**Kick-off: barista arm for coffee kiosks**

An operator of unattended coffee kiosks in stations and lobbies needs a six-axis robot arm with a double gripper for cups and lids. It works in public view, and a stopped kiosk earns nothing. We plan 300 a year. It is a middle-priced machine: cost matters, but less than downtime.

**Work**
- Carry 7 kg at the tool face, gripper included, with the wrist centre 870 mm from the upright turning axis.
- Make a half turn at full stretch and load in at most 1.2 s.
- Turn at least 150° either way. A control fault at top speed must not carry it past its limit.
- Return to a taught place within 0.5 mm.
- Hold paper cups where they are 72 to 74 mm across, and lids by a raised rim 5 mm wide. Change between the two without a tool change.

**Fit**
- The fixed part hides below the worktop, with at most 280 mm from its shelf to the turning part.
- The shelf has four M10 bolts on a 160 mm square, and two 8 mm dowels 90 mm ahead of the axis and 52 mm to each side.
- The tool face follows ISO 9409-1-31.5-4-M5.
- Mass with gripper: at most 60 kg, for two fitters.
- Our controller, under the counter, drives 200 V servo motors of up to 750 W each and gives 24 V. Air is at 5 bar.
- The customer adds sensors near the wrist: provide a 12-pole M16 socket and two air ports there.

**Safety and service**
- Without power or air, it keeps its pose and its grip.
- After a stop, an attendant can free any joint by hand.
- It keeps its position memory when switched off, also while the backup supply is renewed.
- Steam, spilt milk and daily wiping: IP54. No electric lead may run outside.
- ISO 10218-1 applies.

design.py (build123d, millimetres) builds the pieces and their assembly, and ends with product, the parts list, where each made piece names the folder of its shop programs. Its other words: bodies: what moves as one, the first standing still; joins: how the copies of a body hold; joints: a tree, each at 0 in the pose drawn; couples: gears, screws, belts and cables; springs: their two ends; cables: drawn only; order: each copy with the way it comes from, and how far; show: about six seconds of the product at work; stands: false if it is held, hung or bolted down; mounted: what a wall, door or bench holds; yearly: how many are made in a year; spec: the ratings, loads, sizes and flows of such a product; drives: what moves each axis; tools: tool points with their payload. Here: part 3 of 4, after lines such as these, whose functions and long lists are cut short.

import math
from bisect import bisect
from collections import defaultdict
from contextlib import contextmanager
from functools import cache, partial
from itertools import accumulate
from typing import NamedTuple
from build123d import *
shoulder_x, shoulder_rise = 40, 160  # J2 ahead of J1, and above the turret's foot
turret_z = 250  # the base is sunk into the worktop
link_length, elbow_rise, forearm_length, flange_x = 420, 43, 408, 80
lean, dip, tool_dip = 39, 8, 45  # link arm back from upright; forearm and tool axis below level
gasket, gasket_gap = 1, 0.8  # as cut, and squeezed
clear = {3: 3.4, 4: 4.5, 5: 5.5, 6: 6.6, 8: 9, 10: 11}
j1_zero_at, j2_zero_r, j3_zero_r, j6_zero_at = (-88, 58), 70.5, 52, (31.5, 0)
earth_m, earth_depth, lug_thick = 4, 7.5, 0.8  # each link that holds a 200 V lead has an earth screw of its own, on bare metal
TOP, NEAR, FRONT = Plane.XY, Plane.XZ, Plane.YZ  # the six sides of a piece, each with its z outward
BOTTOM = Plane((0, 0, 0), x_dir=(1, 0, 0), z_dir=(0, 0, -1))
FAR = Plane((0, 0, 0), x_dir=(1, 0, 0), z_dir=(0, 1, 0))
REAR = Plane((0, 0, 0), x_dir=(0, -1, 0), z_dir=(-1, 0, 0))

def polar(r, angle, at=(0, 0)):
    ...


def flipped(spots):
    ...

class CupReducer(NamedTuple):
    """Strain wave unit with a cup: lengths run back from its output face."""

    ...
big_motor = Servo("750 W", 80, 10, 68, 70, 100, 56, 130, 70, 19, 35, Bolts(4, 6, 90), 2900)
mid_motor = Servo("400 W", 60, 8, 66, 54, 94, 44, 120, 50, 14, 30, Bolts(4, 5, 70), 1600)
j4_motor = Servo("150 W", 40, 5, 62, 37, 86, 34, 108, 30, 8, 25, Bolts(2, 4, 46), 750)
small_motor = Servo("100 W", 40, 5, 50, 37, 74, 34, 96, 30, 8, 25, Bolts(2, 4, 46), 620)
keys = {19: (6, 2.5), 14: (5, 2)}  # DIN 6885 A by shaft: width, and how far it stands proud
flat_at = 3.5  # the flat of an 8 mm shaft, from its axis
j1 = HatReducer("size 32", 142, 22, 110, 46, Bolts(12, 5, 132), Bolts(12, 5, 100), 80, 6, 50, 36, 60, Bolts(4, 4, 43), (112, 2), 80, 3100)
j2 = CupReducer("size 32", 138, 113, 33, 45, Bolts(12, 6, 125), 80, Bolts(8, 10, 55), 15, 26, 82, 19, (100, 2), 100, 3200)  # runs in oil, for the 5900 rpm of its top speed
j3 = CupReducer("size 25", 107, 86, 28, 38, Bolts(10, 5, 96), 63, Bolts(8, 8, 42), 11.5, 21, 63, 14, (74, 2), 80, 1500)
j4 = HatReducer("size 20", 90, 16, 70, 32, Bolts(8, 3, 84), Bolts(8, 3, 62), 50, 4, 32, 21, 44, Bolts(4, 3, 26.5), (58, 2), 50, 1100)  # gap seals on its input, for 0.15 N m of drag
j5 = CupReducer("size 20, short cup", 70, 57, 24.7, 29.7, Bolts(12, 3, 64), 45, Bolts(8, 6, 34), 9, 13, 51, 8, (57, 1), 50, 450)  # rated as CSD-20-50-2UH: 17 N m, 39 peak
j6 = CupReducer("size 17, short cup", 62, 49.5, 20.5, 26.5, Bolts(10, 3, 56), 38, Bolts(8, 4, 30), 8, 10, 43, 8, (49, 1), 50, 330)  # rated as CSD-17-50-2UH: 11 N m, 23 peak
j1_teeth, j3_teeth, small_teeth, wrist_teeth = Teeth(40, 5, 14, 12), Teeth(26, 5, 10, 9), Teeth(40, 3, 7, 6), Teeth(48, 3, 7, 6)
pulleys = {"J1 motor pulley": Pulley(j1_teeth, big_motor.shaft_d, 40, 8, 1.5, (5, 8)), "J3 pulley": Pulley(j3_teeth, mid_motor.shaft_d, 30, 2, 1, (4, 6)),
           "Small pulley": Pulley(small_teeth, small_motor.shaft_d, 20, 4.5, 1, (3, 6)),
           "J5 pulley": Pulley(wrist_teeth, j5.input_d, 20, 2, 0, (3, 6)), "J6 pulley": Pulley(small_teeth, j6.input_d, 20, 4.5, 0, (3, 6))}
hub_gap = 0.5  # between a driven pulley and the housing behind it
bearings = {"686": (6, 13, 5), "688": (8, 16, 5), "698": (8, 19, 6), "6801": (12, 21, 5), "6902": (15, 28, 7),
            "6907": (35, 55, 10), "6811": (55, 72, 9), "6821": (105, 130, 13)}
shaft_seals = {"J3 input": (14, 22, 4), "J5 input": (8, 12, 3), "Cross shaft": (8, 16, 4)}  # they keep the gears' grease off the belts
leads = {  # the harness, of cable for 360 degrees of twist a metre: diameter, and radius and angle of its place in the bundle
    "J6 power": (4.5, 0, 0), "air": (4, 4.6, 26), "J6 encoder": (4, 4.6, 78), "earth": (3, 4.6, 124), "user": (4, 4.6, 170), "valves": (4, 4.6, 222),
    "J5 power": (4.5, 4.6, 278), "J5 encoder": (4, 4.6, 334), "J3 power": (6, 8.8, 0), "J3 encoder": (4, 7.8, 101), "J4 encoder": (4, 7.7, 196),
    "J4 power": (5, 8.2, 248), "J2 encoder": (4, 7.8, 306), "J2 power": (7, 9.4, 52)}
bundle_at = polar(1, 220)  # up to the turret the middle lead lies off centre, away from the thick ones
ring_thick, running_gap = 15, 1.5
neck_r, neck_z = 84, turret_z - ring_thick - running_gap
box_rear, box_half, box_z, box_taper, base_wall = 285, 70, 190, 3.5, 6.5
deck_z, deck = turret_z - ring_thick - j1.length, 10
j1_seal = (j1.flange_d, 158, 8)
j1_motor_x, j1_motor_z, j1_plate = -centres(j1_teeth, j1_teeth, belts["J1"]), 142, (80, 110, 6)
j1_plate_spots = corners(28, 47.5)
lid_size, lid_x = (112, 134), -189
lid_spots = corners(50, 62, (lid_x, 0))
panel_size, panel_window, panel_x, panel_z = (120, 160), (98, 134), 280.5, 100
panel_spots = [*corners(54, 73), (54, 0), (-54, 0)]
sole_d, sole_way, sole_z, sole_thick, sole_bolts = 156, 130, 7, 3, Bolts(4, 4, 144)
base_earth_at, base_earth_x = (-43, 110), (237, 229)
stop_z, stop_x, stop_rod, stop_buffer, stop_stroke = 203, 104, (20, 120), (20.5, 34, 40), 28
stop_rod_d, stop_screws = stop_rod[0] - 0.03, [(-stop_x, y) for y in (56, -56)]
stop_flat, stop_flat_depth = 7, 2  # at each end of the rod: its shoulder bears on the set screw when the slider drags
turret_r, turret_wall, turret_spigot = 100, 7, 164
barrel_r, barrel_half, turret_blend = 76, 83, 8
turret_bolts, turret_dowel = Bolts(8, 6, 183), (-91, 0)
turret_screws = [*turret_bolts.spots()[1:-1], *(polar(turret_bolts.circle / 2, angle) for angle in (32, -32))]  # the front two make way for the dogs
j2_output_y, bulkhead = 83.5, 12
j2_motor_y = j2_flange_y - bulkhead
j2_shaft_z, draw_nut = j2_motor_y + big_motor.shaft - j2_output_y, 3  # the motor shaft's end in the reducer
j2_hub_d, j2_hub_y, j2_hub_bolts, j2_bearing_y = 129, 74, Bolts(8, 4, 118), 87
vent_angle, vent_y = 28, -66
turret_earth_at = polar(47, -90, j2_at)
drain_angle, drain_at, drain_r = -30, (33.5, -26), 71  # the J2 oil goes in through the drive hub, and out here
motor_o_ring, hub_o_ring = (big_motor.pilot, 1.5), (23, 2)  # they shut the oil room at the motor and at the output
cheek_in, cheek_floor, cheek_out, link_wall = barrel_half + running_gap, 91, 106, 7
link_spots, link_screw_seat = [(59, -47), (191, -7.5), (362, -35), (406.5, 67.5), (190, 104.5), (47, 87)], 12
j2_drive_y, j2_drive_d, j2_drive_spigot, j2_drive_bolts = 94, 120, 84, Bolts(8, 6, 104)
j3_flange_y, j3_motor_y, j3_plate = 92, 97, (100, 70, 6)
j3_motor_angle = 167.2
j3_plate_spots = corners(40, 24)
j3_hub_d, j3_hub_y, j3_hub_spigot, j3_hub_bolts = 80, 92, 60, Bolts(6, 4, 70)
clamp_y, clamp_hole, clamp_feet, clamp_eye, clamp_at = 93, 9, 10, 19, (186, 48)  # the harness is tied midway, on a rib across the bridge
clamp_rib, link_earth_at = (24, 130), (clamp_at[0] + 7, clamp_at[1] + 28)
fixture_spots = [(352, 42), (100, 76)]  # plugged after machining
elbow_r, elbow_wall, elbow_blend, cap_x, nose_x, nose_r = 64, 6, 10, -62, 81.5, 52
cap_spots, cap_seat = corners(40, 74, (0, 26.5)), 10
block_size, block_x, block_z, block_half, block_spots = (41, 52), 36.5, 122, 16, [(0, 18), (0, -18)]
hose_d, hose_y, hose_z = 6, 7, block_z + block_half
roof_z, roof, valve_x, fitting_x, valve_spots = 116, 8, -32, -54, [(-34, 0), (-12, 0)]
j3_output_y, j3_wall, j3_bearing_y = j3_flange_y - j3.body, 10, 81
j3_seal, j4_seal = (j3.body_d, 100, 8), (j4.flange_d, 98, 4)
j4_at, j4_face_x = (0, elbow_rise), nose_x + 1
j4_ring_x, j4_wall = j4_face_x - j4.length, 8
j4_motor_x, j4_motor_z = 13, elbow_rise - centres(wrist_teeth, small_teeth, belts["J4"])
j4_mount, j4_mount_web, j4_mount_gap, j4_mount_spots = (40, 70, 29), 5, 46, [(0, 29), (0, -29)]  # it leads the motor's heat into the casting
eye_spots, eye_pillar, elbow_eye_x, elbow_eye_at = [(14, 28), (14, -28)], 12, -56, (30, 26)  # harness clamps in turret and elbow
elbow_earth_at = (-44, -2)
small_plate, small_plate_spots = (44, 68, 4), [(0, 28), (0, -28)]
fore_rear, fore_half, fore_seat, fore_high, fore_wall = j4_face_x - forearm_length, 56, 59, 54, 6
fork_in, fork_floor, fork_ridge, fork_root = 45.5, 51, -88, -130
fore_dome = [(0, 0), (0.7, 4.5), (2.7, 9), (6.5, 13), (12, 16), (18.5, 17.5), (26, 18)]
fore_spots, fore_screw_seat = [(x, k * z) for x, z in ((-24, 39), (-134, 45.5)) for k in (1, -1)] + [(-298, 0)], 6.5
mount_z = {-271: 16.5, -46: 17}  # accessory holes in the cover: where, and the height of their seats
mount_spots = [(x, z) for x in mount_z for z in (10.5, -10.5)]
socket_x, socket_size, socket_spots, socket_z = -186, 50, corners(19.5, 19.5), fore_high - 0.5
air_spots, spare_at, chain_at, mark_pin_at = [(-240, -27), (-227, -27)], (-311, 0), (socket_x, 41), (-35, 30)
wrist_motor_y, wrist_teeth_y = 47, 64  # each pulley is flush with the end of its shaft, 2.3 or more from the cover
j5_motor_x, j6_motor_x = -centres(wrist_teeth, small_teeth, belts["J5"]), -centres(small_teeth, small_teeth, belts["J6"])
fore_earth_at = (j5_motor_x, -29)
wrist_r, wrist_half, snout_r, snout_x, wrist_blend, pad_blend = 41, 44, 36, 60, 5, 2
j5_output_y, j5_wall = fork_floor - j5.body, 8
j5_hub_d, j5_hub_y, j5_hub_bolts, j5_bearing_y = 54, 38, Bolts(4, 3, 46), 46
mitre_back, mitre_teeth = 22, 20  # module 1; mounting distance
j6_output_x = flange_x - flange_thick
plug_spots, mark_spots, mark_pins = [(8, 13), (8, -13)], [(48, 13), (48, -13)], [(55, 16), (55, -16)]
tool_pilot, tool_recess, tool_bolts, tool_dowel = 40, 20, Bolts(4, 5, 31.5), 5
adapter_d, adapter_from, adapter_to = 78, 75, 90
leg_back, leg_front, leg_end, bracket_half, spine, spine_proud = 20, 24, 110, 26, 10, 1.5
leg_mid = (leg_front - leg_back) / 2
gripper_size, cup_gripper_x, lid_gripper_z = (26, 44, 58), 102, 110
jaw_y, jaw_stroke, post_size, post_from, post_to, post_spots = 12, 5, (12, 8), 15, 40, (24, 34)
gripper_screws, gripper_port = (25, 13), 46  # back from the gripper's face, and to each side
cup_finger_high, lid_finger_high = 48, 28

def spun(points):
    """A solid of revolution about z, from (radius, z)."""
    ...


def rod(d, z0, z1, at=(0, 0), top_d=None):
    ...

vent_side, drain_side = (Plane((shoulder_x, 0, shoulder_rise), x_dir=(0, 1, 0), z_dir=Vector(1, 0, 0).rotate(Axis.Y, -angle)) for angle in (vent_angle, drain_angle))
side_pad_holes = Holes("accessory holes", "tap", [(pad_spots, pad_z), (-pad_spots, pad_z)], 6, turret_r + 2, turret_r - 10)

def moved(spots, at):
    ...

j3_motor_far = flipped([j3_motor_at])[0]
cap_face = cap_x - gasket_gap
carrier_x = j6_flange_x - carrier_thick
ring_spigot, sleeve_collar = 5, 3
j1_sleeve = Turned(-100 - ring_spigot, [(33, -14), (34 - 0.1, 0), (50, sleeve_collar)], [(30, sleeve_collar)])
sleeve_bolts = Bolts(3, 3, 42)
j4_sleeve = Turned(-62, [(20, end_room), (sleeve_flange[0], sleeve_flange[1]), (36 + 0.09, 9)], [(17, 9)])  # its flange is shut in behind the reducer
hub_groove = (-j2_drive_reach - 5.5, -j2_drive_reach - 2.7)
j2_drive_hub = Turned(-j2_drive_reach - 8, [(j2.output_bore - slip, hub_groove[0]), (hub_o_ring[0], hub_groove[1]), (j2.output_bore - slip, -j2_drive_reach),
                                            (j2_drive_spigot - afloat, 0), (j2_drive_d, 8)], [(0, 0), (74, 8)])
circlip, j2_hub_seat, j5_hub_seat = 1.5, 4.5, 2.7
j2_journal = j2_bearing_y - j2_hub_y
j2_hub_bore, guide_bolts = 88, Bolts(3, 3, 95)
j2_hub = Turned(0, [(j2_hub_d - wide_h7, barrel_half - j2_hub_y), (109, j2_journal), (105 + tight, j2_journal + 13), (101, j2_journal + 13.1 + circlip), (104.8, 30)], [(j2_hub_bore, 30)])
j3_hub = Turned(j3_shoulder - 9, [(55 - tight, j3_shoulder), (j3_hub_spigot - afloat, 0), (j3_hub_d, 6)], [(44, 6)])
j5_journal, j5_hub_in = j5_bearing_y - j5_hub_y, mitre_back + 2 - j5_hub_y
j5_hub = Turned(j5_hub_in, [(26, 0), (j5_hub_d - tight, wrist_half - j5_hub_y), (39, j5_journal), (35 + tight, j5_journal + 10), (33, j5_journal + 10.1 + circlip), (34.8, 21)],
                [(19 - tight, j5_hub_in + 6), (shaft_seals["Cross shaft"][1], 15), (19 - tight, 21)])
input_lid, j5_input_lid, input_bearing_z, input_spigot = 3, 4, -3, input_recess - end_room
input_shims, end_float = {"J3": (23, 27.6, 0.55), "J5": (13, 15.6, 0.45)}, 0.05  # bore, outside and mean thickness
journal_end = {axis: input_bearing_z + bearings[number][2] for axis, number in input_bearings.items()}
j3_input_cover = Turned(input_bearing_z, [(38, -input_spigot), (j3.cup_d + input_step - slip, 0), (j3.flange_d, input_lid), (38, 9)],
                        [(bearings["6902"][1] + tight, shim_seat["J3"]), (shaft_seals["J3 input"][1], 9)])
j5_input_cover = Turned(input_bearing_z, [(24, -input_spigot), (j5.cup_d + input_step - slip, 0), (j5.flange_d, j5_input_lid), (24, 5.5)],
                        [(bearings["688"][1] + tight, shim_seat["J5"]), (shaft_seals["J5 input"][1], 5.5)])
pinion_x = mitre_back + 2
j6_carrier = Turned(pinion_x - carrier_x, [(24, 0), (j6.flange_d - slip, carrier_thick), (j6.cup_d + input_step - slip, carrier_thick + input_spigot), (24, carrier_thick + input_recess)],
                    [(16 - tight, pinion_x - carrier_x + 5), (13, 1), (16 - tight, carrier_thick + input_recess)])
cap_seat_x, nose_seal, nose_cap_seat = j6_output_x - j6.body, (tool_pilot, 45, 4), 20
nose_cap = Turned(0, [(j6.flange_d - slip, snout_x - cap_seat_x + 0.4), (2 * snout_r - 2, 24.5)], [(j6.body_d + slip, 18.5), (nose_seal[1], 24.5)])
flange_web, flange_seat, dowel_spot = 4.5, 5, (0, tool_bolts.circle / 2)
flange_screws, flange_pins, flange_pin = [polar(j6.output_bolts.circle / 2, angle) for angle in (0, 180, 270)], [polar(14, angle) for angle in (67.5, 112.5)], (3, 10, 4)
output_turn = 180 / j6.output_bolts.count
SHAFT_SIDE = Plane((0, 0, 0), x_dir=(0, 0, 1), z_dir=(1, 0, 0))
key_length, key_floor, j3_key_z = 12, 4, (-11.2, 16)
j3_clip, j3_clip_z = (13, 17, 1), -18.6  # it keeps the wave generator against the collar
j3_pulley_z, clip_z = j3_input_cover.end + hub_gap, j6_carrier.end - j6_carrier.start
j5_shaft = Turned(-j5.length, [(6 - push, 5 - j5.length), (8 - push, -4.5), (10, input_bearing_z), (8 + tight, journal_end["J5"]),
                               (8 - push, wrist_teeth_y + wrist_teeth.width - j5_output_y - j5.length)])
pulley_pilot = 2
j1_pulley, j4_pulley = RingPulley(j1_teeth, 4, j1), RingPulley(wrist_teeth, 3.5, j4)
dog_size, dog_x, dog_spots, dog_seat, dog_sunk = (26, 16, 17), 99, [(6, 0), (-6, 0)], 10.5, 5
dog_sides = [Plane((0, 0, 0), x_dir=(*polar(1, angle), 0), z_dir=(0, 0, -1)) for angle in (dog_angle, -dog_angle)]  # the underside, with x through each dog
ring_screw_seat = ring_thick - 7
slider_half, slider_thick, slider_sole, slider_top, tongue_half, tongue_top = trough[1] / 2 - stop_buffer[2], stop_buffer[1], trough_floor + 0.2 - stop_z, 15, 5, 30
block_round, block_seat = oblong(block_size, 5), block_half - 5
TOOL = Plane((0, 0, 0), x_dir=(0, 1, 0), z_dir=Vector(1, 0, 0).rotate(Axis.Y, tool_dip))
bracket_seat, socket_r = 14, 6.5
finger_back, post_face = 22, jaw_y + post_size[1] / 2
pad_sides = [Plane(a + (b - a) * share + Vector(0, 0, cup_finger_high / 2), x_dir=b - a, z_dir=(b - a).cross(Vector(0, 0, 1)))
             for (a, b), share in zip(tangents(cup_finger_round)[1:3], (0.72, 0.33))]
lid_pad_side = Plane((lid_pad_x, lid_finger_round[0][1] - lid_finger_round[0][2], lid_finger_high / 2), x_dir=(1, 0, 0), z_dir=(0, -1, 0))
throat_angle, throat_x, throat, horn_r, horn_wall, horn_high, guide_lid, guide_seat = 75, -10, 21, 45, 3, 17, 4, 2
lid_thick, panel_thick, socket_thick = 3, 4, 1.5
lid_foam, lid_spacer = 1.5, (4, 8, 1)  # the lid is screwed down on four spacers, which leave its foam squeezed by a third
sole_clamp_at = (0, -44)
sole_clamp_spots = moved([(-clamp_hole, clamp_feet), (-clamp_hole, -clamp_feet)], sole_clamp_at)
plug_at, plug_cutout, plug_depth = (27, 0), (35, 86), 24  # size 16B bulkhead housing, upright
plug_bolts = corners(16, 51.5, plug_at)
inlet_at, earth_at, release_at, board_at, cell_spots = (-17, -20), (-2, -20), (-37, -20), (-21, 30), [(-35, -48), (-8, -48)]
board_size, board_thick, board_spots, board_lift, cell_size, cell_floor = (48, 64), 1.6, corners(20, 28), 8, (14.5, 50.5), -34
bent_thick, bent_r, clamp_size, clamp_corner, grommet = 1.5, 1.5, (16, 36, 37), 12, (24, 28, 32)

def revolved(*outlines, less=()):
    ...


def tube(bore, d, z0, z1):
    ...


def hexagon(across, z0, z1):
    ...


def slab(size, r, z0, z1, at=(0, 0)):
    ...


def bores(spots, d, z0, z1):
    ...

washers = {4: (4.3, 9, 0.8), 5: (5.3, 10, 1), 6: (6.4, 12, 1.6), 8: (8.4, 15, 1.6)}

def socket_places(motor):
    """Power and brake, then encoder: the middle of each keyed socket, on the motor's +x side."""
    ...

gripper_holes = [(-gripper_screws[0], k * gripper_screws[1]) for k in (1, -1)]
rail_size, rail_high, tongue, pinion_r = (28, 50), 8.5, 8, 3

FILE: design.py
def main_connector():
    with BuildPart() as part:
        add([slab((43, 113), 4, 0, 4), slab((43, 93), 5, 4, 27), slab((plug_cutout[0] - 1, plug_cutout[1] - 1), 3, -plug_depth, 0)])
        add([slab(plug_cutout, 3, 12, 27), *bores(moved(plug_bolts, (-plug_at[0], -plug_at[1])), clear[4], 0, 4)], mode=Mode.SUBTRACT)
        add([slab((33, wide), 1, 12, 24, (0, y)) for wide, y in ((29, -14.7), (14.3, 7.35), (14.3, 22.05))])  # the power module and the two signal modules
    return part.part


def capped_socket(m, across):
    with BuildPart() as part:
        add([rod(m, -20, 0), hexagon(across, 0, 4), rod(m, 4, 6), spun([(0, 6), (across / 2, 6), (across / 2, 14), (across / 2 - 1, 15), (0, 15)])])
    return part.part


def thin_nut(m, across, high):
    with BuildPart() as part:
        add(hexagon(across, 0, high))
        add(rod(m, 0, high), mode=Mode.SUBTRACT)
    return part.part


clip_size, clip_hoses = (14, 31, 10), 3.6


def hose_clip():
    """Its two screws draw the slit shut on the hoses."""
    with BuildPart() as part:
        add(slab(clip_size[:2], 4, 0, clip_size[2]))
        with Locations((0, 1, clip_size[2] / 2)):
            Box(*clip_size[:2], 0.6, mode=Mode.SUBTRACT)
        add([*bores([(0, z) for _, z in mount_spots[:2]], clear[4], 0, clip_size[2]), *(FRONT * rod(hose_d, -8, 8, (k * clip_hoses, 5)) for k in (1, -1))], mode=Mode.SUBTRACT)
    return part.part


def e_clip():
    with BuildPart() as part:
        add(spun(tube(6, 12, 0, 0.7)))
        add(Solid.make_box(7, 5.2, 1, Plane((-7, -2.6, 0))), mode=Mode.SUBTRACT)
    return part.part


def parallel_key():
    with BuildPart() as part:
        add(slab((key_length, 5), 2.5, 0, 5))
    return part.part


def rubber_grommet():
    bore, neck, rim = (d / 2 for d in grommet)
    return revolved([(bore, -1.5), (rim, -1.5), (rim, 0), (neck, 0), (neck, bent_thick), (rim, bent_thick), (rim, bent_thick + 1.5), (bore, bent_thick + 1.5)])


def cable_bush():
    """It is split, and a tie round its tail shuts it on the leads."""
    return revolved([(7, -8), (8.2, -8), (8.7, -6), (8.7, 0), (12, 0), (12, 2), (9, 2), (9, 8), (10, 8), (10, 10), (7, 10)])


def crush_element():
    """Its nose tapers, to clear the corners of the trough."""
    bore, d, length = stop_buffer
    return revolved([(bore / 2, 0), (d / 2, 0), (d / 2, length - 3), (d / 2 - 3.5, length), (bore / 2, length)])


def cell():
    return revolved(tube(0, cell_size[0], 0, cell_size[1] - 1), tube(0, 5, 0, cell_size[1]))


def cell_holder():
    return revolved([(0, cell_floor - 4), (10, cell_floor - 4), (10, 0), (12, 0), (12, 3), (9, 3), (9, 12), (7.5, 12), (7.5, cell_floor), (0, cell_floor)])


cell_top = cell_floor + cell_size[1]


def cell_cap():
    return revolved([(9.1, 3), (11.5, 3), (11.5, cell_top + 2), (10.5, cell_top + 3), (0, cell_top + 3), (0, cell_top + 0.8), (9.8, cell_top + 0.8), (9.8, 5), (9.1, 5)])


def cap_contact():
    return revolved([(9, 5), (9.8, 5), (9.8, cell_top + 0.8), (0, cell_top + 0.8), (0, cell_top), (9, cell_top)])


# ================================================================ Assembly, from the base out
base_at, turret_at = Location(), Pos(0, 0, turret_z)
link_at = turret_at * Pos(shoulder_x, 0, shoulder_rise) * Rot(0, -90 - lean, 0)
elbow_at = link_at * Pos(link_length, 0, 0) * Rot(0, 90 + lean + dip, 0)
fore_at = elbow_at * Pos(forearm_length, 0, elbow_rise)
wrist_at = fore_at * Rot(0, tool_dip - dip, 0)
hand_at = wrist_at * Pos(adapter_to, 0, 0) * Rot(0, -tool_dip, 0)
FLIP = Rot(180, 0, 0)

places, bodies, steps = defaultdict(list), defaultdict(list), [[]]
joins, joints, couples, drives = [], [], [], []
motor_parts = {"stator": 0.5, "rotor": 0.2, "brake": 0.22, "encoder": 0.08}  # share of the unit's mass
reducer_parts = {"circular spline": (0.64, 0.39, 0.42), "flexspline": (0.19, 0.385, 0.305), "crossed rollers": (0.01, 0.015, 0.015), "wave generator": (0.16, 0.21, 0.26)}  # cup, hollow, short cup

reducers = {"J1": j1, "J2": j2, "J3": j3, "J4": j4, "J5": j5, "J6": j6}


def on(frame, side=TOP, z=0, at=(0, 0), turn=0):
    """A place on one side of a link, with its z outward."""
    return frame * side.location * Pos(*at, z) * Rot(0, 0, turn)


def spot_of(frame, *point):
    return [round(v, 3) for v in (frame * Pos(*point)).position]


def way_of(frame, way=(0, 0, 1)):
    return [round(v, 5) for v in ((frame * Pos(*way)).position - frame.position).normalized()]


def copies(kind, body, *frames):
    names = [f"{kind}-{len(places[kind]) + k + 1}" for k in range(len(frames))]
    places[kind] += frames
    bodies[body] += names
    return names


def step(names, frame, way=(0, 0, 1), travel=120):
    steps[-1].append({"put": names, "from": way_of(frame, way), "travel": travel} if steps[-1] else {"put": names})


UP, DOWN = (0, 0, 1), (0, 0, -1)


def fit(kind, body, frame, way=UP, travel=120, spots=((0, 0),), pressed_in=None):
    """One step of the order: copies of one kind, which come in from that way of their own frame."""
    names = copies(kind, body, *(frame * Pos(*spot) for spot in spots))
    step(names, frame, way, travel)
    joins.extend([name, pressed_in, "press"] for name in names if pressed_in)
    return names[0]


def lay(kind, body, frame, how):
    names = copies(kind, body, frame)
    steps[-1].append({"put": names, "in_place": how})
    return names[0]


@contextmanager
def group(name, frame, way=UP, travel=250):
    steps.append([])
    yield
    steps[-2].append({"group": name, "steps": steps.pop()})
    step([f"@{name}"], frame, way, travel)


def screws(body, frame, z, spots, m, length, kind="Cap screw", washer=False):
    if washer:
        fit(f"Washer M{m}", body, frame * Pos(0, 0, z), spots=spots, travel=30)
    return fit(f"{kind} M{m}x{length}", body, frame * Pos(0, 0, z + (washers[m][2] if washer else 0)), spots=spots, travel=length + 15)


def hinge(name, parent, body, frame, **more):
    joints.append({"name": name, "type": "hinge", "on": parent, "moves": body, "at": spot_of(frame, 0, 0, 0), "axis": way_of(frame), **more})


def bearing(number, frame, inner, outer, way=UP):
    """inner, outer: the body of that ring, and the copy that it is pressed on, or None where it slides."""
    rings = [copies(f"Bearing {number} {which} ring", body, frame)[0] for which, (body, _) in (("inner", inner), ("outer", outer))]
    step(rings, frame, way, 60)
    joins.extend([name, seat, "press"] for name, (_, seat) in zip(rings, (inner, outer)) if seat)


def motor(axis, servo, body, frame, way=DOWN, rotor=None):
    parts = {which: copies(f"Motor {servo.name} {which}", rotor or f"{axis} rotor", frame)[0] if which == "rotor" else copies(f"Motor {servo.name} {which}", body, frame)[0] for which in motor_parts}
    step(list(parts.values()), frame, way, 150)
    hinge(rotor or f"{axis} rotor", body, rotor or f"{axis} rotor", frame)
    motors[axis] = (servo, body, frame, parts)


def reducer(axis, fixed, output, frame, output_frame, way=UP, input_turn=0, empty=False):
    """empty: the wave generator is locked on its shaft and goes in with it, so that an anvil can stand in the cup while a bearing or dowels are pressed into the output."""
    unit, owner = reducers[axis], {"flexspline": (output, output_frame), "wave generator": (f"{axis} input", frame * Rot(0, 0, input_turn))}
    step([copies(f"{axis} {which}", *owner.get(which, (fixed, frame)))[0] for which in reducer_parts if not (empty and which == "wave generator")], frame, way)
    couples.append({"follows": f"{axis} input", "drive": axis, "ratio": -unit.ratio, "between": [f"{axis} wave generator-1", f"{axis} flexspline-1"], "unit": True})


def reducer_seal(axis, body, frame):
    unit = reducers[axis]
    bore, cord = unit.o_ring
    z, way = (0.4 * cord - unit.length, DOWN) if isinstance(unit, CupReducer) else (-0.4 * cord, UP)
    fit(f"O-ring {bore:g}x{cord:g}", body, frame * Pos(0, 0, z), way, 20)


def input_cover(axis, body, frame, profile):
    """The cover goes over the shaft with its seal pressed in, and its shim stuck in with grease."""
    with group(f"{axis} input cover", frame, travel=60):
        name = fit(f"{axis} input cover", body, frame)
        fit(f"{axis} input seal", body, frame * Pos(0, 0, profile.end - shaft_seals[f"{axis} input"][2]), travel=30, pressed_in=name)
        fit(f"{axis} input shim", body, frame * Pos(0, 0, journal_end[axis] + end_float), DOWN, 30)


def puller_plugs(axis, body, frame):
    """Sponge cord shuts the puller grooves under the bearing; the retaining ring keeps it in."""
    step(copies(f"{axis} groove plug", body, frame, frame * Rot(0, 0, 180)), frame, travel=30)


def earth_point(body, frame):
    """The ring terminal's barrel points along x."""
    fit("Earth terminal", body, frame, travel=30)
    screws(body, frame, lug_thick, [(0, 0)], earth_m, 8, washer=True)
    earth_ends[body] = [body, spot_of(frame, 10, 0, 2.1), way_of(frame, (-1, 0, 0))]


def pulley(kind, body, frame):
    """A pulley on a shaft, and its set screw on the key or flat."""
    sizes, name = pulleys[kind], fit(kind, body, frame, travel=40)
    tip = sizes.bore / 2 + keys[sizes.bore][1] if sizes.bore in keys else flat_at
    screws(body, on(frame, SHAFT_SIDE), tip + sizes.set_screw[1], [(sizes.screw_at[0], 0)], *sizes.set_screw, "Set screw")
    return name


def motor_on_plate(axis, servo, body, frame, turn, plate, length, kind, teeth_z):
    """Motor, plate and pulley, as they are put together on the bench."""
    fit(plate, body, frame)
    motor(axis, servo, body, frame * Rot(0, 0, turn))
    screws(body, frame * FLIP, servo.flange, flipped(servo.spots()), servo.bolts.m, length)
    return pulley(kind, f"{axis} rotor", frame * Pos(0, 0, teeth_z - pulleys[kind].teeth_from) * Rot(0, 0, turn))


def belt_drive(axis, body, frame, driven, on_motor, drive=None):
    name = lay(f"{axis} belt", body, frame, "wound")
    couples.append({"follows": f"{axis} rotor", "drive": drive or f"{axis} input", "between": [on_motor, driven], "belt": name})


def cover(kind, seal, body, frame, seal_frame, seat, spots, m, length):
    fit(seal, body, seal_frame, UP if way_of(seal_frame) == way_of(frame) else DOWN, 60)
    fit(kind, body, frame)
    screws(body, frame, seat, spots, m, length)


def cable_bracket(body, frame):
    with group(f"cable bracket {len(places['Cable bracket']) + 1}", frame, travel=60):
        fit("Cable bracket", body, frame)
        lay("Grommet", body, on(frame, FRONT, at=(0, clamp_eye)), "opened")
    screws(body, frame, bent_thick, [(clamp_hole, k * clamp_feet) for k in (1, -1)], 3, 6)


def cable_eye(body, frame):
    with group(f"{body} cable eye", frame, travel=60):
        fit("Cable eye", body, frame)
        lay("Grommet", body, frame, "opened")
    screws(body, frame, bent_thick, eye_spots, 4, 10)


motors, earth_ends = {}, {}

# ---------------------------------------------------------------- J1
fit("Base", "base", base_at)
fit("J1 lip seal", "base", Pos(0, 0, neck_z - j1_seal[2]), pressed_in="Base-1")
j1_face, under_ring = turret_at * Pos(0, 0, -ring_thick), on(turret_at, BOTTOM)
j1_pulley_at = j1_face * Pos(0, 0, pulley_pilot - j1.shaft_end) * FLIP
j1_motor_at, j1_teeth_z = Pos(j1_motor_x, 0, j1_motor_z), j1_pulley_at.position.Z - j1_pulley.length
with group("J1 motor", base_at):
    j1_driver = motor_on_plate("J1", big_motor, "base", j1_motor_at, 0, "J1 motor plate", 16, "J1 motor pulley", j1_teeth_z - j1_motor_z)
stop_at = on(base_at, NEAR, at=(-stop_x, stop_z))
springs = []
for side in (stop_at, stop_at * Rot(0, 180, 0)):
    buffer_at = side * Pos(0, 0, slider_half)
    springs.append({"copy": fit("Stop buffer", "base", buffer_at, (0, 1, 0), 60), "from": ["base", spot_of(buffer_at, 0, 0, stop_buffer[2])], "to": ["stop", spot_of(buffer_at, 0, 0, 0)]})
fit("Stop slider", "stop", on(base_at, FRONT, -stop_x - slider_thick / 2, (0, stop_z)), (0, 1, 0), 60)
fit("Stop rod", "base", stop_at * Pos(0, 0, -stop_rod[1] / 2), travel=140)
screws("base", base_at, stop_z + stop_rod_d / 2 - stop_flat_depth + 8, stop_screws, 5, 8, "Set screw")
joints.append({"name": "J1 stop", "type": "slide", "on": "base", "moves": "stop", "at": spot_of(stop_at, 0, 0, 0), "axis": way_of(stop_at), "range": [-stop_stroke, stop_stroke]})
with group("turret", base_at):
    fit("Turret ring", "turret", turret_at)
    fit("J1 cable sleeve", "turret", turret_at * Pos(0, 0, ring_spigot))
    screws("turret", turret_at, ring_spigot + sleeve_collar, sleeve_bolts.spots(), sleeve_bolts.m, 8, "Button screw")
    fit("Eye pillar", "turret", turret_at * Pos(0, 0, ring_spigot), spots=eye_spots, travel=30)
    cable_eye("turret", turret_at * Pos(0, 0, ring_spigot + eye_pillar))
    fit("Dowel 6x14", "turret", turret_at * Pos(*turret_dowel, -7), pressed_in="Turret ring-1")  # all dowels are m6 in H7 with retaining compound, and drawn at nominal size
    with group("J1 reducer", j1_face, DOWN, 140):
        reducer("J1", "base", "turret", j1_face, j1_face)
        reducer_seal("J1", "turret", j1_face)
        fit("J1 pulley", "J1 input", j1_pulley_at)
        screws("J1 input", j1_pulley_at, j1_pulley.length, j1.shaft_bolts.spots(), 4, 25)
    screws("turret", j1_face * FLIP, j1.flange, j1.bolts.spots(), 5, 35)
    for side in dog_sides:
        dog_at = on(turret_at, side, ring_thick - dog_sunk, (dog_x, 0))
        fit("Stop dog", "turret", dog_at)
        screws("turret", dog_at, dog_seat, dog_spots, 6, 20)
    fit("Turret", "turret", turret_at)
    screws("turret", under_ring, ring_screw_seat, turret_screws, 6, 20)
screws("base", on(base_at, BOTTOM), deck - deck_z, j1.ring_bolts.spots(), 5, 20)
hinge("J1 input", "base", "J1 input", j1_face)
belt_drive("J1", "base", Pos(j1_motor_x, 0, j1_teeth_z + 1), "J1 pulley-1", j1_driver)
screws("base", j1_motor_at, j1_plate[2], j1_plate_spots, 6, 16, washer=True)
fit("Lid gasket", "base", Pos(lid_x, 0, box_z), travel=60)
fit("Lid spacer", "base", Pos(0, 0, box_z), spots=lid_spots, travel=30)
fit("Motor lid", "base", Pos(lid_x, 0, box_z + lid_spacer[2]), travel=60)
screws("base", base_at, box_z + lid_spacer[2] + lid_thick, lid_spots, 4, 12, "Button screw")
sole_top = sole_z - gasket_gap
fit("Sole gasket", "base", on(base_at, BOTTOM, -sole_z), travel=60)
with group("sole", base_at, DOWN, 60):
    fit("Sole plate", "base", Pos(0, 0, sole_top - sole_thick))
    fit("Board pillar", "base", Pos(0, 0, sole_top), spots=sole_clamp_spots, travel=30)
    cable_bracket("base", on(base_at, TOP, sole_top + board_lift, sole_clamp_at, 180))
screws("base", on(base_at, BOTTOM), sole_thick - sole_top, sole_bolts.spots(), 4, 12, "Button screw")

panel_in = on(base_at, REAR, panel_x + gasket_gap, (0, panel_z))
panel_out, panel_back = panel_in * Pos(0, 0, panel_thick), panel_in * FLIP
board_frame = panel_in * Pos(*board_at, -board_lift) * Rot(0, 180, 0)
earth_point("base", on(base_at, REAR, base_earth_x[0], base_earth_at, -90))
fit("Panel gasket", "base", panel_in * Pos(0, 0, -gasket_gap))
with group("connector plate", panel_in):
    fit("Connector plate", "base", panel_in)
    fit("Main connector", "base", panel_out * Pos(*plug_at))
    screws("base", panel_out, 4, plug_bolts, 4, 8)
    fit("Air inlet", "base", panel_out * Pos(*inlet_at))
    screws("base", panel_out, 0, [earth_at], 4, 10, washer=True)
    fit("Nut M4", "base", panel_back, spots=flipped([earth_at]), travel=30)
    fit("Release socket", "base", panel_out * Pos(*release_at))
    fit("Panel nut", "base", panel_back, spots=flipped([release_at, inlet_at]))
    fit("Cell holder", "base", panel_out, spots=cell_spots)
    fit("Holder nut", "base", panel_back * Rot(0, 0, 90), spots=[(-y, -x) for x, y in cell_spots])
    fit("Board pillar", "base", board_frame * Pos(0, 0, -board_lift), spots=board_spots)
    fit("Backup board", "base", board_frame)
    screws("base", board_frame, board_thick, board_spots, 3, 6)
screws("base", panel_out, 0, panel_spots, 4, 12, "Button screw")
fit("Encoder cell", "base", panel_out * Pos(0, 0, cell_floor), spots=cell_spots)  # changed from outside, one at a time
for spot in cell_spots:
    step([copies(kind, "base", panel_out * Pos(*spot))[0] for kind in ("Cell cap", "Cap contact")], panel_out)

# ---------------------------------------------------------------- J2 and the link arm
shoulder = turret_at * Pos(shoulder_x, 0, shoulder_rise)
j2_face, j2_motor_at, j2_hub_at = on(shoulder, FAR, j2_output_y), on(shoulder, FAR, j2_motor_y, turn=180), on(shoulder, NEAR, j2_hub_y)
with group("J2 reducer", j2_face):
    reducer("J2", "turret", "link", j2_face, on(link_at, FAR, j2_output_y), input_turn=180)
    reducer_seal("J2", "turret", j2_face)
screws("turret", j2_face, -j2.body, j2.bolts.spots(), 6, 25)
fit("Breather", "turret", on(turret_at, vent_side, barrel_r - 0.5, (vent_y, 0)), travel=30)
screws("turret", on(turret_at, drain_side), drain_r, [drain_at], 6, 6, "Set screw")
for side, spots in ((NEAR, side_pad_holes.spots), (FAR, flipped(side_pad_holes.spots))):
    screws("turret", on(turret_at, side), turret_r, spots, 6, 6, "Set screw")
fit("Link arm", "link", link_at, (1, 0, 0), 200)
for side, spots in ((NEAR, fixture_spots), (FAR, flipped(fixture_spots))):
    fit("Blanking plug", "link", on(link_at, side, cheek_floor), spots=spots, travel=40, pressed_in="Link arm-1")
for z, x in ((j2_bearing_y + 14, j2_zero_r), (cheek_floor, link_length + j3_zero_r)):
    fit("Zero plug", "link", on(link_at, NEAR, z, (x, 0)), travel=40, pressed_in="Link arm-1")
drive_hub_at = on(link_at, FAR, j2_drive_y)
with group("J2 drive hub", drive_hub_at):
    fit("J2 drive hub", "link", drive_hub_at)
    lay("O-ring {:g}x{:g}".format(*hub_o_ring), "link", drive_hub_at * Pos(0, 0, sum(hub_groove) / 2), "opened")
screws("link", drive_hub_at, 0, j2.output_bolts.spots(), j2.output_bolts.m, 25)
fit("O-ring {:g}x{:g}".format(*motor_o_ring), "turret", j2_motor_at * Pos(0, 0, 0.4 * motor_o_ring[1]), DOWN, 150)
motor("J2", big_motor, "turret", j2_motor_at, rotor="J2 input")
screws("turret", j2_motor_at * FLIP, big_motor.flange, big_motor.spots(), 6, 20)
screws("J2 input", j2_face, j2_shaft_z + draw_nut, [(0, 0)], 5, 12)
screws("link", drive_hub_at, 0, [(0, 0)], 12, 12, "Set screw")
earth_point("turret", on(turret_at, NEAR, -j2_motor_y, turret_earth_at, 180))
fit("J2 support hub", "turret", j2_hub_at)
screws("turret", j2_hub_at, j2_hub_seat, j2_hub_bolts.spots(), 4, 12)
bearing("6821", j2_hub_at * Pos(0, 0, j2_journal), ("turret", "J2 support hub-1"), ("link", None))
puller_plugs("J2", "turret", j2_hub_at)
lay("Retaining ring 105", "turret", j2_hub_at * Pos(0, 0, j2_journal + bearings["6821"][2] + 0.05), "opened")
screws("link", drive_hub_at, j2_drive_hub.end, j2_drive_bolts.spots(), j2_drive_bolts.m, 20)  # last, when the bearing has centred the link arm
guide_at = j2_hub_at * Pos(0, 0, j2_hub.end)
fit("J2 cable guide", "turret", guide_at * Rot(0, 0, throat_angle))
screws("turret", guide_at, guide_seat, guide_bolts.spots(), guide_bolts.m, 8, "Button screw")
cable_bracket("link", on(link_at, NEAR, clamp_y, clamp_at))
earth_point("link", on(link_at, NEAR, clamp_y, link_earth_at, 90))

# ---------------------------------------------------------------- J3 and the elbow
j3_point = link_at * Pos(link_length, 0, 0)
j3_face, j3_back, j3_hub_at = on(j3_point, NEAR, -j3_output_y), on(j3_point, FAR, j3_output_y + j3.length), on(j3_point, NEAR, j3_hub_y)
with group("elbow", link_at, (1, 0, 0)):
    fit("Elbow housing", "elbow", elbow_at)
    fit("J3 lip seal", "elbow", on(elbow_at, FAR, barrel_half - j3_seal[2]), pressed_in="Elbow housing-1")
    fit("J4 lip seal", "elbow", on(elbow_at, FRONT, nose_x - j4_seal[2], j4_at), pressed_in="Elbow housing-1")
    bearing("6811", on(elbow_at, NEAR, j3_bearing_y - bearings["6811"][2]), ("link", None), ("elbow", "Elbow housing-1"))
with group("J3 reducer", j3_back):
    reducer("J3", "link", "elbow", j3_face, on(elbow_at, NEAR, -j3_output_y), empty=True)
    bearing("6801", j3_back * Pos(0, 0, -j3.length), ("J3 input", None), ("elbow", "J3 flexspline-1"), DOWN)
    reducer_seal("J3", "link", j3_face)
    with group("J3 input shaft", j3_back, travel=60):
        fit("J3 input shaft", "J3 input", j3_back)
        fit("Key 5x5x12", "J3 input", on(j3_back, SHAFT_SIDE, key_floor), spots=[(z, 0) for z in j3_key_z[:1]], pressed_in="J3 input shaft-1")
        bearing("6902", j3_back * Pos(0, 0, input_bearing_z), ("J3 input", "J3 input shaft-1"), ("link", None))
        fit("J3 wave generator", "J3 input", j3_face, travel=60)
        lay("Retaining ring 14", "J3 input", j3_back * Pos(0, 0, j3_clip_z), "opened")
    input_cover("J3", "link", j3_back, j3_input_cover)
    fit("Key 5x5x12", "J3 input", on(j3_back, SHAFT_SIDE, key_floor), spots=[(z, 0) for z in j3_key_z[1:]], travel=20, pressed_in="J3 input shaft-1")
    j3_driven = pulley("J3 pulley", "J3 input", j3_back * Pos(0, 0, j3_pulley_z))
screws("link", j3_back, input_lid, j3.bolts.spots(), 5, 20)
screws("elbow", on(elbow_at, NEAR), j3_wall - j3_output_y, j3.output_bolts.spots(), j3.output_bolts.m, 20, washer=True)
hinge("J3 input", "link", "J3 input", j3_back)
fit("J3 support hub", "link", j3_hub_at)
screws("link", j3_hub_at, j3_hub.end, j3_hub_bolts.spots(), 4, 12)
j3_motor_frame, j3_teeth_y = on(link_at, FAR, j3_motor_y, j3_motor_far), j3_output_y + j3.length + j3_pulley_z + pulleys["J3 pulley"].teeth_from
with group("J3 motor", j3_motor_frame):
    j3_driver = motor_on_plate("J3", mid_motor, "link", j3_motor_frame, 180, "J3 motor plate", 16, "J3 pulley", j3_teeth_y - j3_motor_y)
belt_drive("J3", "link", on(j3_point, FAR, j3_teeth_y + (j3_teeth.width - j3_teeth.belt) / 2, turn=-j3_motor_angle), j3_driven, j3_driver)
screws("link", j3_motor_frame, j3_plate[2], j3_plate_spots, 5, 16, washer=True)

# ---------------------------------------------------------------- J4 and the forearm
j4_face = on(elbow_at, FRONT, j4_face_x, j4_at)
j4_pulley_at = j4_face * Pos(0, 0, pulley_pilot - j4.shaft_end) * FLIP
with group("forearm", j4_face):
    fit("Forearm", "forearm", fore_at)
    with group("J4 cable sleeve", j4_face, DOWN, 120):
        joins.append([fit("J4 cable sleeve", "forearm", j4_face * Pos(0, 0, j4.boss)), "Forearm-1", "press"])
        fit("Cable bush", "forearm", j4_face * Pos(0, 0, j4.boss + j4_sleeve.end), travel=30, pressed_in="J4 cable sleeve-1")
    with group("J4 reducer", j4_face, DOWN, 100):
        reducer("J4", "elbow", "forearm", j4_face, j4_face)
        reducer_seal("J4", "forearm", j4_face)
        fit("J4 pulley", "J4 input", j4_pulley_at)
        screws("J4 input", j4_pulley_at, j4_pulley.length, j4.shaft_bolts.spots(), 3, 16)
    screws("forearm", j4_face * FLIP, j4.flange, j4.bolts.spots(), 3, 25)
screws("elbow", on(elbow_at, REAR, at=j4_at), j4_wall - j4_ring_x, j4.ring_bolts.spots(), 3, 16)
hinge("J4 input", "elbow", "J4 input", j4_face)
j4_motor_frame, j4_teeth_x = on(elbow_at, FRONT, j4_motor_x, (0, j4_motor_z), 90), j4_face_x + pulley_pilot - j4.shaft_end - j4_pulley.length
with group("J4 motor", j4_motor_frame, DOWN):
    j4_driver = motor_on_plate("J4", j4_motor, "elbow", j4_motor_frame, 0, "J4 motor mount", 10, "Small pulley", j4_teeth_x - j4_motor_x)
belt_drive("J4", "elbow", on(elbow_at, FRONT, j4_teeth_x + 0.5, j4_at, -90), "J4 pulley-1", j4_driver)
screws("elbow", j4_motor_frame * FLIP, 0, j4_mount_spots, 4, 40, washer=True)
fit("Valve block", "elbow", elbow_at * Pos(valve_x, 0, roof_z - roof), (-1, 0, 0))
screws("elbow", elbow_at, roof_z, valve_spots, 4, 16, "Button screw")
fit("Valve fitting", "elbow", elbow_at * Pos(fitting_x, 0, roof_z), spots=[(0, hose_y), (0, -hose_y)])
cable_eye("elbow", on(elbow_at, REAR, -elbow_eye_x, elbow_eye_at))
earth_point("elbow", on(elbow_at, REAR, -elbow_eye_x, elbow_earth_at, 90))
block_at = elbow_at * Pos(block_x, 0, hose_z)
fit("Hose block", "elbow", block_at * FLIP, DOWN)
fit("Hose block", "elbow", block_at)
screws("elbow", block_at, block_seat, block_spots, 4, 35)
cover("Elbow cap", "Cap gasket", "elbow", on(elbow_at, REAR, -cap_face), on(elbow_at, REAR, -cap_x), cap_seat, cap_spots, 4, 20)
cover("Near link cover", "Link gasket", "link", on(link_at, NEAR, cheek_out + gasket_gap), on(link_at, NEAR, cheek_out), link_screw_seat, link_spots, 4, 20)
cover("Far link cover", "Link gasket", "link", on(link_at, FAR, cheek_out + gasket_gap), on(link_at, NEAR, -cheek_out - gasket), link_screw_seat, flipped(link_spots), 4, 20)

# ---------------------------------------------------------------- J5 and the wrist
j5_face, j5_back, j5_hub_at = on(fore_at, NEAR, -j5_output_y), on(fore_at, FAR, j5_output_y + j5.length), on(wrist_at, NEAR, j5_hub_y)
fit("Wrist housing", "wrist", wrist_at, way_of(Rot(0, dip - tool_dip, 0), (1, 0, 0)))
with group("J5 reducer", j5_back):
    reducer("J5", "forearm", "wrist", j5_face, on(wrist_at, NEAR, -j5_output_y), empty=True)
    bearing("686", j5_back * Pos(0, 0, -j5.length), ("J5 input", None), ("wrist", "J5 flexspline-1"), DOWN)
    reducer_seal("J5", "forearm", j5_face)
    with group("J5 input shaft", j5_back, travel=60):
        fit("J5 input shaft", "J5 input", j5_back)
        bearing("688", j5_back * Pos(0, 0, input_bearing_z), ("J5 input", "J5 input shaft-1"), ("forearm", None))
        fit("J5 wave generator", "J5 input", j5_face, travel=60)
    input_cover("J5", "forearm", j5_back, j5_input_cover)
    j5_driven = pulley("J5 pulley", "J5 input", j5_back * Pos(0, 0, j5_shaft.end - pulleys["J5 pulley"].length))
screws("wrist", on(wrist_at, NEAR), j5_wall - j5_output_y, j5.output_bolts.spots(), j5.output_bolts.m, 16)
hinge("J5 input", "forearm", "J5 input", j5_back)


def mitre(body, frame, way):
    name = fit("Mitre gear", body, frame, way, 40)
    screws(body, on(frame, SHAFT_SIDE), flat_at + 4, [(mitre_back - 5, 0)], 3, 4, "Set screw")
    return name


cross_at = on(wrist_at, NEAR, pinion_x)
with group("J5 support hub", j5_hub_at):
    fit("J5 support hub", "wrist", j5_hub_at)
    fit("Cross shaft seal", "wrist", j5_hub_at * Pos(0, 0, j5_hub.end - bearings["698"][2] - 5), travel=30, pressed_in="J5 support hub-1")
    for frame, way in ((cross_at, DOWN), (j5_hub_at * Pos(0, 0, j5_hub.end - bearings["698"][2]), UP)):
        bearing("698", frame, ("cross shaft", None), ("wrist", "J5 support hub-1"), way)
    fit("Cross shaft", "cross shaft", cross_at, DOWN)
    cross_gear = mitre("cross shaft", on(wrist_at, NEAR), DOWN)
screws("wrist", j5_hub_at, j5_hub_seat, j5_hub_bolts.spots(), 3, 8)
bearing("6907", j5_hub_at * Pos(0, 0, j5_journal), ("wrist", "J5 support hub-1"), ("forearm", None))
puller_plugs("J5", "wrist", j5_hub_at)
lay("Retaining ring 35", "wrist", j5_hub_at * Pos(0, 0, j5_journal + bearings["6907"][2] + 0.05), "opened")
screws("forearm", j5_back, j5_input_lid, j5.bolts.spots(), j5.bolts.m, 14)  # last, when the bearing has centred wrist and reducer
fit("Shim", "cross shaft", j5_hub_at * Pos(0, 0, j5_hub.end), travel=30)
j6_driven = pulley("J6 pulley", "cross shaft", j5_hub_at * Pos(0, 0, j5_hub.end + hub_gap))
hinge("cross shaft", "wrist", "cross shaft", cross_at)
for axis, side, x, turn, driven, drive in (("J5", FAR, j5_motor_x, 0, j5_driven, None), ("J6", NEAR, j6_motor_x, 180, j6_driven, "cross shaft")):
    frame = on(fore_at, side, wrist_motor_y, (x, 0))
    with group(f"{axis} motor", frame):
        driver = motor_on_plate(axis, small_motor, "forearm", frame, turn, "Small motor plate", 10, "Small pulley", wrist_teeth_y - wrist_motor_y)
    belt_drive(axis, "forearm", on(fore_at, side, wrist_teeth_y + 0.5, turn=180), driven, driver, drive)
    screws("forearm", frame, small_plate[2], small_plate_spots, 4, 12, washer=True)
earth_point("forearm", on(fore_at, NEAR, wrist_motor_y, fore_earth_at, 180))
fit("Dowel 4x10", "forearm", on(fore_at, FAR, fork_floor - 9.5, *flipped([mark_pin_at])), pressed_in="Forearm-1")
socket_at = fore_at * Pos(socket_x, 0, socket_z + gasket_gap)
fit("Socket gasket", "forearm", socket_at * Pos(0, 0, -gasket_gap))
with group("user socket", socket_at, travel=60):
    fit("Socket plate", "forearm", socket_at)
    fit("User socket", "forearm", socket_at * Pos(0, 0, socket_thick))
    fit("Socket nut", "forearm", socket_at * FLIP)
screws("forearm", socket_at, socket_thick, socket_spots, 3, 8, "Button screw")
fit("Air port", "forearm", fore_at * Pos(0, 0, fore_high - 1), spots=air_spots, travel=30)
screws("forearm", fore_at, fore_high, air_spots, 5, 6, "Button screw")
screws("forearm", fore_at, nose_r - 1, [spare_at], 5, 6, "Button screw")
for side in (NEAR, FAR):
    cover("Forearm cover", "Forearm gasket", "forearm", on(fore_at, side, fore_seat + gasket_gap), on(fore_at, side, fore_seat), fore_screw_seat, fore_spots, 3, 14)
clip_x = max(mount_z)  # the accessory holes have blanks, but the far front pair carries the hose clamp
for side, x in ((NEAR, min(mount_z)), (NEAR, clip_x), (FAR, min(mount_z))):
    screws("forearm", on(fore_at, side, fore_seat + gasket_gap), mount_z[x], [spot for spot in mount_spots if spot[0] == x], 4, 5, "Set screw")
clip_at = on(fore_at, FAR, fore_seat + gasket_gap + fore_dome[-1][1], (clip_x, 0))
fit("Hose clip", "forearm", clip_at, travel=30)
screws("forearm", clip_at, clip_size[2], [(0, z) for _, z in mount_spots[:2]], 4, 16, "Button screw")

# ---------------------------------------------------------------- J6 and the double gripper
carrier_at, j6_face, half_tooth = on(wrist_at, FRONT, carrier_x), on(wrist_at, FRONT, j6_output_x), 180 / mitre_teeth
pinion_at, nose_at = on(wrist_at, FRONT, pinion_x, turn=half_tooth), on(wrist_at, FRONT, cap_seat_x)

with group("J6 pinion", carrier_at):
    fit("J6 bearing carrier", "wrist", carrier_at)
    for frame, way in ((pinion_at, DOWN), (carrier_at * Pos(0, 0, 1), UP)):
        bearing("688", frame, ("J6 input", None), ("wrist", "J6 bearing carrier-1"), way)
    fit("Pinion shaft", "J6 input", pinion_at, DOWN)
    lay("E-clip 6", "J6 input", carrier_at * Pos(0, 0, j6_carrier.end + 0.02), "opened")
    pinion = mitre("J6 input", on(wrist_at, FRONT, turn=half_tooth), DOWN)
    fit("J6 wave generator", "J6 input", j6_face * Rot(0, 0, half_tooth), travel=60)
couples.append({"follows": "cross shaft", "drive": "J6 input", "ratio": -1, "between": [cross_gear, pinion]})
hinge("J6 input", "wrist", "J6 input", pinion_at)
with group("J6 reducer", j6_face):
    reducer("J6", "wrist", "tool", j6_face, j6_face * Rot(0, 0, output_turn), empty=True)
    fit("Dowel 3x10", "tool", j6_face * Pos(0, 0, -flange_pin[2]), spots=flange_pins, travel=30, pressed_in="J6 flexspline-1")
    reducer_seal("J6", "wrist", j6_face)
with group("nose cap", nose_at):
    fit("Nose cap", "wrist", nose_at)
    fit("J6 lip seal", "wrist", nose_at * Pos(0, 0, nose_cap.end - nose_seal[2]), pressed_in="Nose cap-1")
screws("wrist", nose_at, nose_cap_seat, j6.bolts.spots(), 3, 35)
screws("wrist", wrist_at, wrist_r - 2, plug_spots, 4, 6, "Button screw")
with group("tool flange", j6_face, travel=60):
    fit("Tool flange", "tool", j6_face)
    fit("Dowel 5x20", "tool", on(wrist_at, FRONT, flange_x - 4, dowel_spot), pressed_in="Tool flange-1")
screws("tool", j6_face, flange_seat, flange_screws, j6.output_bolts.m, 12)
fit("Tool adapter", "tool", on(wrist_at, FRONT, flange_x))
fit("Gripper bracket", "tool", hand_at, tuple(TOOL.z_dir))
screws("tool", on(hand_at, TOOL), bracket_seat, tool_bolts.spots(), 5, 35)
grippers = {"cup": (hand_at * Pos(cup_gripper_x, 0, -leg_mid) * Rot(0, 90, 0), "Cup finger", cup_finger_high, "Finger pad", pad_sides),
            "lid": (hand_at * Pos(leg_mid, 0, -lid_gripper_z) * Rot(0, 180, 0), "Lid finger", lid_finger_high, "Lid pad", [lid_pad_side])}
for name, (frame, finger, high, pad_kind, pads) in grippers.items():
    sides = {f"{name} jaw": frame, f"{name} second jaw": frame * Rot(0, 0, 180)}
    unit = copies(f"{name.title()} gripper body", "tool", frame) + [copies("Gripper jaw", body, side)[0] for body, side in sides.items()] + copies("Gripper pinion", f"{name} pinion", frame)
    step(unit, frame)
    hinge(f"{name} pinion", "tool", f"{name} pinion", frame)
    outward = 1 if name == "lid" else -1  # the screws come through the outer wall of the leg
    screws("tool", on(frame * Rot(0, 0, 90 - 90 * outward), SHAFT_SIDE), leg_back + leg_mid, gripper_holes, 4, 16, "Button screw")
    fit("Gripper fitting", "tool", on(frame, FAR, bracket_half, (0, gripper_port), 90 * outward))
    for body, side in sides.items():
        finger_at = side * Plane((high / 2, 0, 0), x_dir=(0, 0, 1), z_dir=(-1, 0, 0)).location
        with group(f"{body} finger", finger_at, (0, 1, 0), 60):
            holder = fit(finger, body, finger_at, (0, 1, 0), 60)
            for pad in pads:
                joins.append([fit(pad_kind, body, finger_at * pad.location * Rot(0, 0, 180 * (way_of(finger_at * pad.location, (0, 1, 0))[2] < 0)), travel=12), holder, "glue"])
        screws(body, on(finger_at, FAR), finger_back, [(x, -high / 2) for x in post_spots], 4, 12, "Button screw")
        joints.append({"name": body, "type": "slide", "on": "tool", "moves": body, "at": spot_of(side, 0, jaw_y, 4), "axis": way_of(side, (0, 1, 0)), "range": [-jaw_stroke, jaw_stroke]})
    couples += [{"follows": f"{name} pinion", "drive": f"{name} jaw", "ratio": math.degrees(1 / pinion_r), "between": [unit[3], unit[1]], "unit": True},
                {"follows": f"{name} second jaw", "drive": f"{name} pinion", "ratio": math.radians(pinion_r), "between": [unit[2], unit[3]], "unit": True}]
    # The spring shuts the jaws with 60 N and the air opens them with 90; they rest shut, and are drawn at half stroke
    drives.append({"joint": f"{name} jaw", "by": unit[:2], "rated": 60, "peak": 90, "speed": 100})

# ---------------------------------------------------------------- The six axes
# range from the pose as drawn; N m rated (motor x ratio x 0.8 at most) and peak; degrees a second
axes = {"J1": ("base", "turret", turret_at, (-153, 153), 153, 300, 355),
        "J2": ("turret", "link", on(link_at, FAR), (lean - 65, lean + 135), 190, 400, 355),
        "J3": ("link", "elbow", on(elbow_at, FAR), (-180 - lean - dip, 70 - lean - dip), 81, 170, 355),
        "J4": ("elbow", "forearm", j4_face, (-170, 170), 15, 35, 480),
        "J5": ("forearm", "wrist", on(fore_at, FAR), (dip - tool_dip - 120, dip - tool_dip + 120), 15, 35, 450),
        "J6": ("wrist", "tool", j6_face, (-360, 360), 7, 18, 705)}
for axis, (parent, body, frame, span, rated, peak, speed) in axes.items():
    hinge(axis, parent, body, frame, range=list(span))
    parts = motors[axis][3]
    drives.append({"joint": axis, "by": [parts["stator"], parts["rotor"]], "rated": rated, "peak": peak, "speed": speed, "brake": True} | ({"with": "J5"} if axis == "J6" else {}))


# ================================================================ Hoses, and the harness
frames = {"base": base_at, "turret": turret_at, "link": link_at, "elbow": elbow_at, "forearm": fore_at, "wrist": wrist_at, "tool": hand_at}
X, Y, Z = Vector(1, 0, 0), Vector(0, 1, 0), Vector(0, 0, 1)
plug_rear = panel_x + gasket_gap + panel_thick - plug_depth
throat_at = on(Pos(shoulder_x, 0, shoulder_rise), NEAR, j2_hub_y + j2_hub.end + guide_lid + 12, turn=throat_angle)
fan_r, fan_bend = (j2_hub_bore + big_motor.brake_d) / 4, 25
# The middle of the harness: body, place, heading. It has one tie in each link, and is tied with each joint at the middle of its range. The whole length
# between two ties takes the turn: 490 in a coil at J1, 355 at J3 and 475 in a coil at J4 keep the bundle's twist under 360 degrees a metre; at J2, 235 only bend.
trunk = {
    "connector": ("base", (-plug_rear, -plug_at[0], panel_z - 28), X),
    "past the J1 motor": ("base", (j1_motor_x, -49, 44), (1, -0.1, -0.4)),
    "over the foot": ("base", (-90, -43, 34), X),
    "sole bracket": ("base", (sole_clamp_at[0] - 1, sole_clamp_at[1], sole_top + board_lift + clamp_eye), X),
    "J1 coil, front": ("base", (58, 8, 35), (0.1, 1, 0)),
    "J1 coil, far": ("base", (-1, 65, 34), (-1, -0.1, 0)),
    "J1 coil, rear": ("base", (-48, 21, 62), (0.1, -1, 0.8)),
    "J1 coil, rising": ("base", (-21, -5, 103), (1, 0, 1)),
    "J1 sleeve": ("base", (0, 0, turret_z + ring_spigot + j1_sleeve.start), Z),
    "turret eye": ("turret", (0, 0, ring_spigot + eye_pillar + 4), Z),
    "J2 throat": ("turret", spot_of(throat_at, throat_x, 0, 0), way_of(throat_at, X)),
    "off the horn": ("link", (53, -119, -27), (1, 0.1, 0)),
    "J2 loop": ("link", (109, -103, 10), (0.5, 0, 1)),
    "link bracket": ("link", (clamp_at[0], -clamp_y - clamp_eye, clamp_at[1]), X),
    "along the cheek": ("link", (290, -111, 51), (1, 0, -0.2)),
    "before J3": ("link", (379, -120, 19), (1, 0.1, -0.6)),
    "J3 hub": ("link", (link_length + 4, -78, -7), (0.4, 1, -0.1)),
    "elbow eye": ("elbow", (elbow_eye_x - 1, -elbow_eye_at[0], elbow_eye_at[1]), -X),
    "J4 coil, near": ("elbow", (-107, -40, -9), (-0.4, 0.1, -1)),
    "J4 coil, low": ("elbow", (-116, 1, -44), (0.1, 1, 0)),
    "J4 coil, far": ("elbow", (-109, 40, -5), (0, 0.1, 1)),
    "J4 coil, high": ("elbow", (-89, 11, 63), (1, -0.8, 0.7)),
    "before J4": ("elbow", (-29, -8, 59), (1, 0.1, -0.6)),
    "J4 sleeve": ("elbow", (20, 0, elbow_rise), X),
    "J4 bush": ("forearm", (fore_rear + 24, 0, 0), X)}
fan = sorted((lead for lead in leads if not lead.startswith("J2")), key=lambda lead: polar(*leads[lead][1:])[1])


def at(body, point, heading):
    return [body, spot_of(frames[body], *point), way_of(frames[body], tuple(heading))]


def bent(*stations):
    """The stations, and one more in the middle of each round bend between them."""
    run = [stations[0]]
    for before, after in zip(stations, stations[1:]):
        body, a, p, b, q = after[0], *map(Vector, before[1:] + after[1:])
        turn = p.get_angle(q)
        reach = (b - a).length / math.cos(math.radians(turn / 4)) ** 2
        middle, way = (a + b) / 2 + (p - q) * reach / 8, (b - a) * 1.5 - (p + q) * reach / 4
        run += [[body, spot_of(base_at, *middle), way_of(base_at, way)]] * (turn > 40) + [after]
    return run


def fanned(lead):
    """At J2 the leads lie at rest in one row between the motor's brake and the hub. Behind the brake they draw together, and turn into the guide's throat."""
    widths, k = [leads[name][0] + 0.3 for name in fan], fan.index(lead)
    angle = math.degrees((sum(widths[:k]) + widths[k] / 2 - sum(widths) / 2) / fan_r)
    out, gathered = (Vector(way_of(throat_at, (*polar(1, 180 + share * angle), 0))) for share in (1, 0.65))
    middle, stator_y, lane_y = Vector(shoulder_x, 0, shoulder_rise), j2_motor_y - big_motor.stator_end, polar(*leads[lead][1:])[0]
    return [at("turret", middle + out * (fan_r + fan_bend) + Y * stator_y, -out), at("turret", middle + out * fan_r + Y * (stator_y - fan_bend), -Y),
            at("turret", middle + gathered * (fan_r - 0.5) + Y * (throat_at.position.Y + lane_y + fan_bend), (gathered - out) * 2 - Y)]


stations = {name: at(*station) for name, station in trunk.items()}


def along(lead, first, last):
    """One lead of the harness in its place in the bundle, from one station to another."""
    run, side, before, lane, names = [], -Y, X, polar(*leads[lead][1:], bundle_at), list(trunk)
    for previous, name in zip([None, *names], names[: names.index(last) + 1]):
        middle = [stations[name]] if name in ("connector", "J2 throat") else bent(stations[previous], stations[name])[1:]
        for body, point, heading in middle:
            way = Vector(heading)
            side, before = side - (before + way) * (side.dot(way) / (1 + before.dot(way))), way
            if name == "J2 throat":
                side, lane = Y, polar(*leads[lead][1:])
            run.append([body, [round(v, 2) for v in Vector(point) + side * lane[0] + way.cross(side) * lane[1]], heading])
        if name == "J2 throat":
            run[-1:-1] = fanned(lead)
        run = run[-1:] if name == first else run
    return run


def into(axis, k):
    """The end of a cable in a motor's socket: 0 for power and brake, 1 for the encoder."""
    servo, body, frame, _ = motors[axis]
    x, y, z = socket_places(servo)[k]
    return [body, spot_of(frame, x + 4, y, z), way_of(frame, -X)]


def ahead(end, gap, aside, heading):
    """The station before a socket."""
    body, point, way = end
    return [body, [round(v, 2) for v in Vector(point) - Vector(way) * gap + (frames[body] * Pos(aside)).position - frames[body].position], way_of(frames[body], tuple(heading))]


def cable(d, finish, *through):
    cables.append({"d": d, "finish": finish, "through": bent(*through)})


cables = []
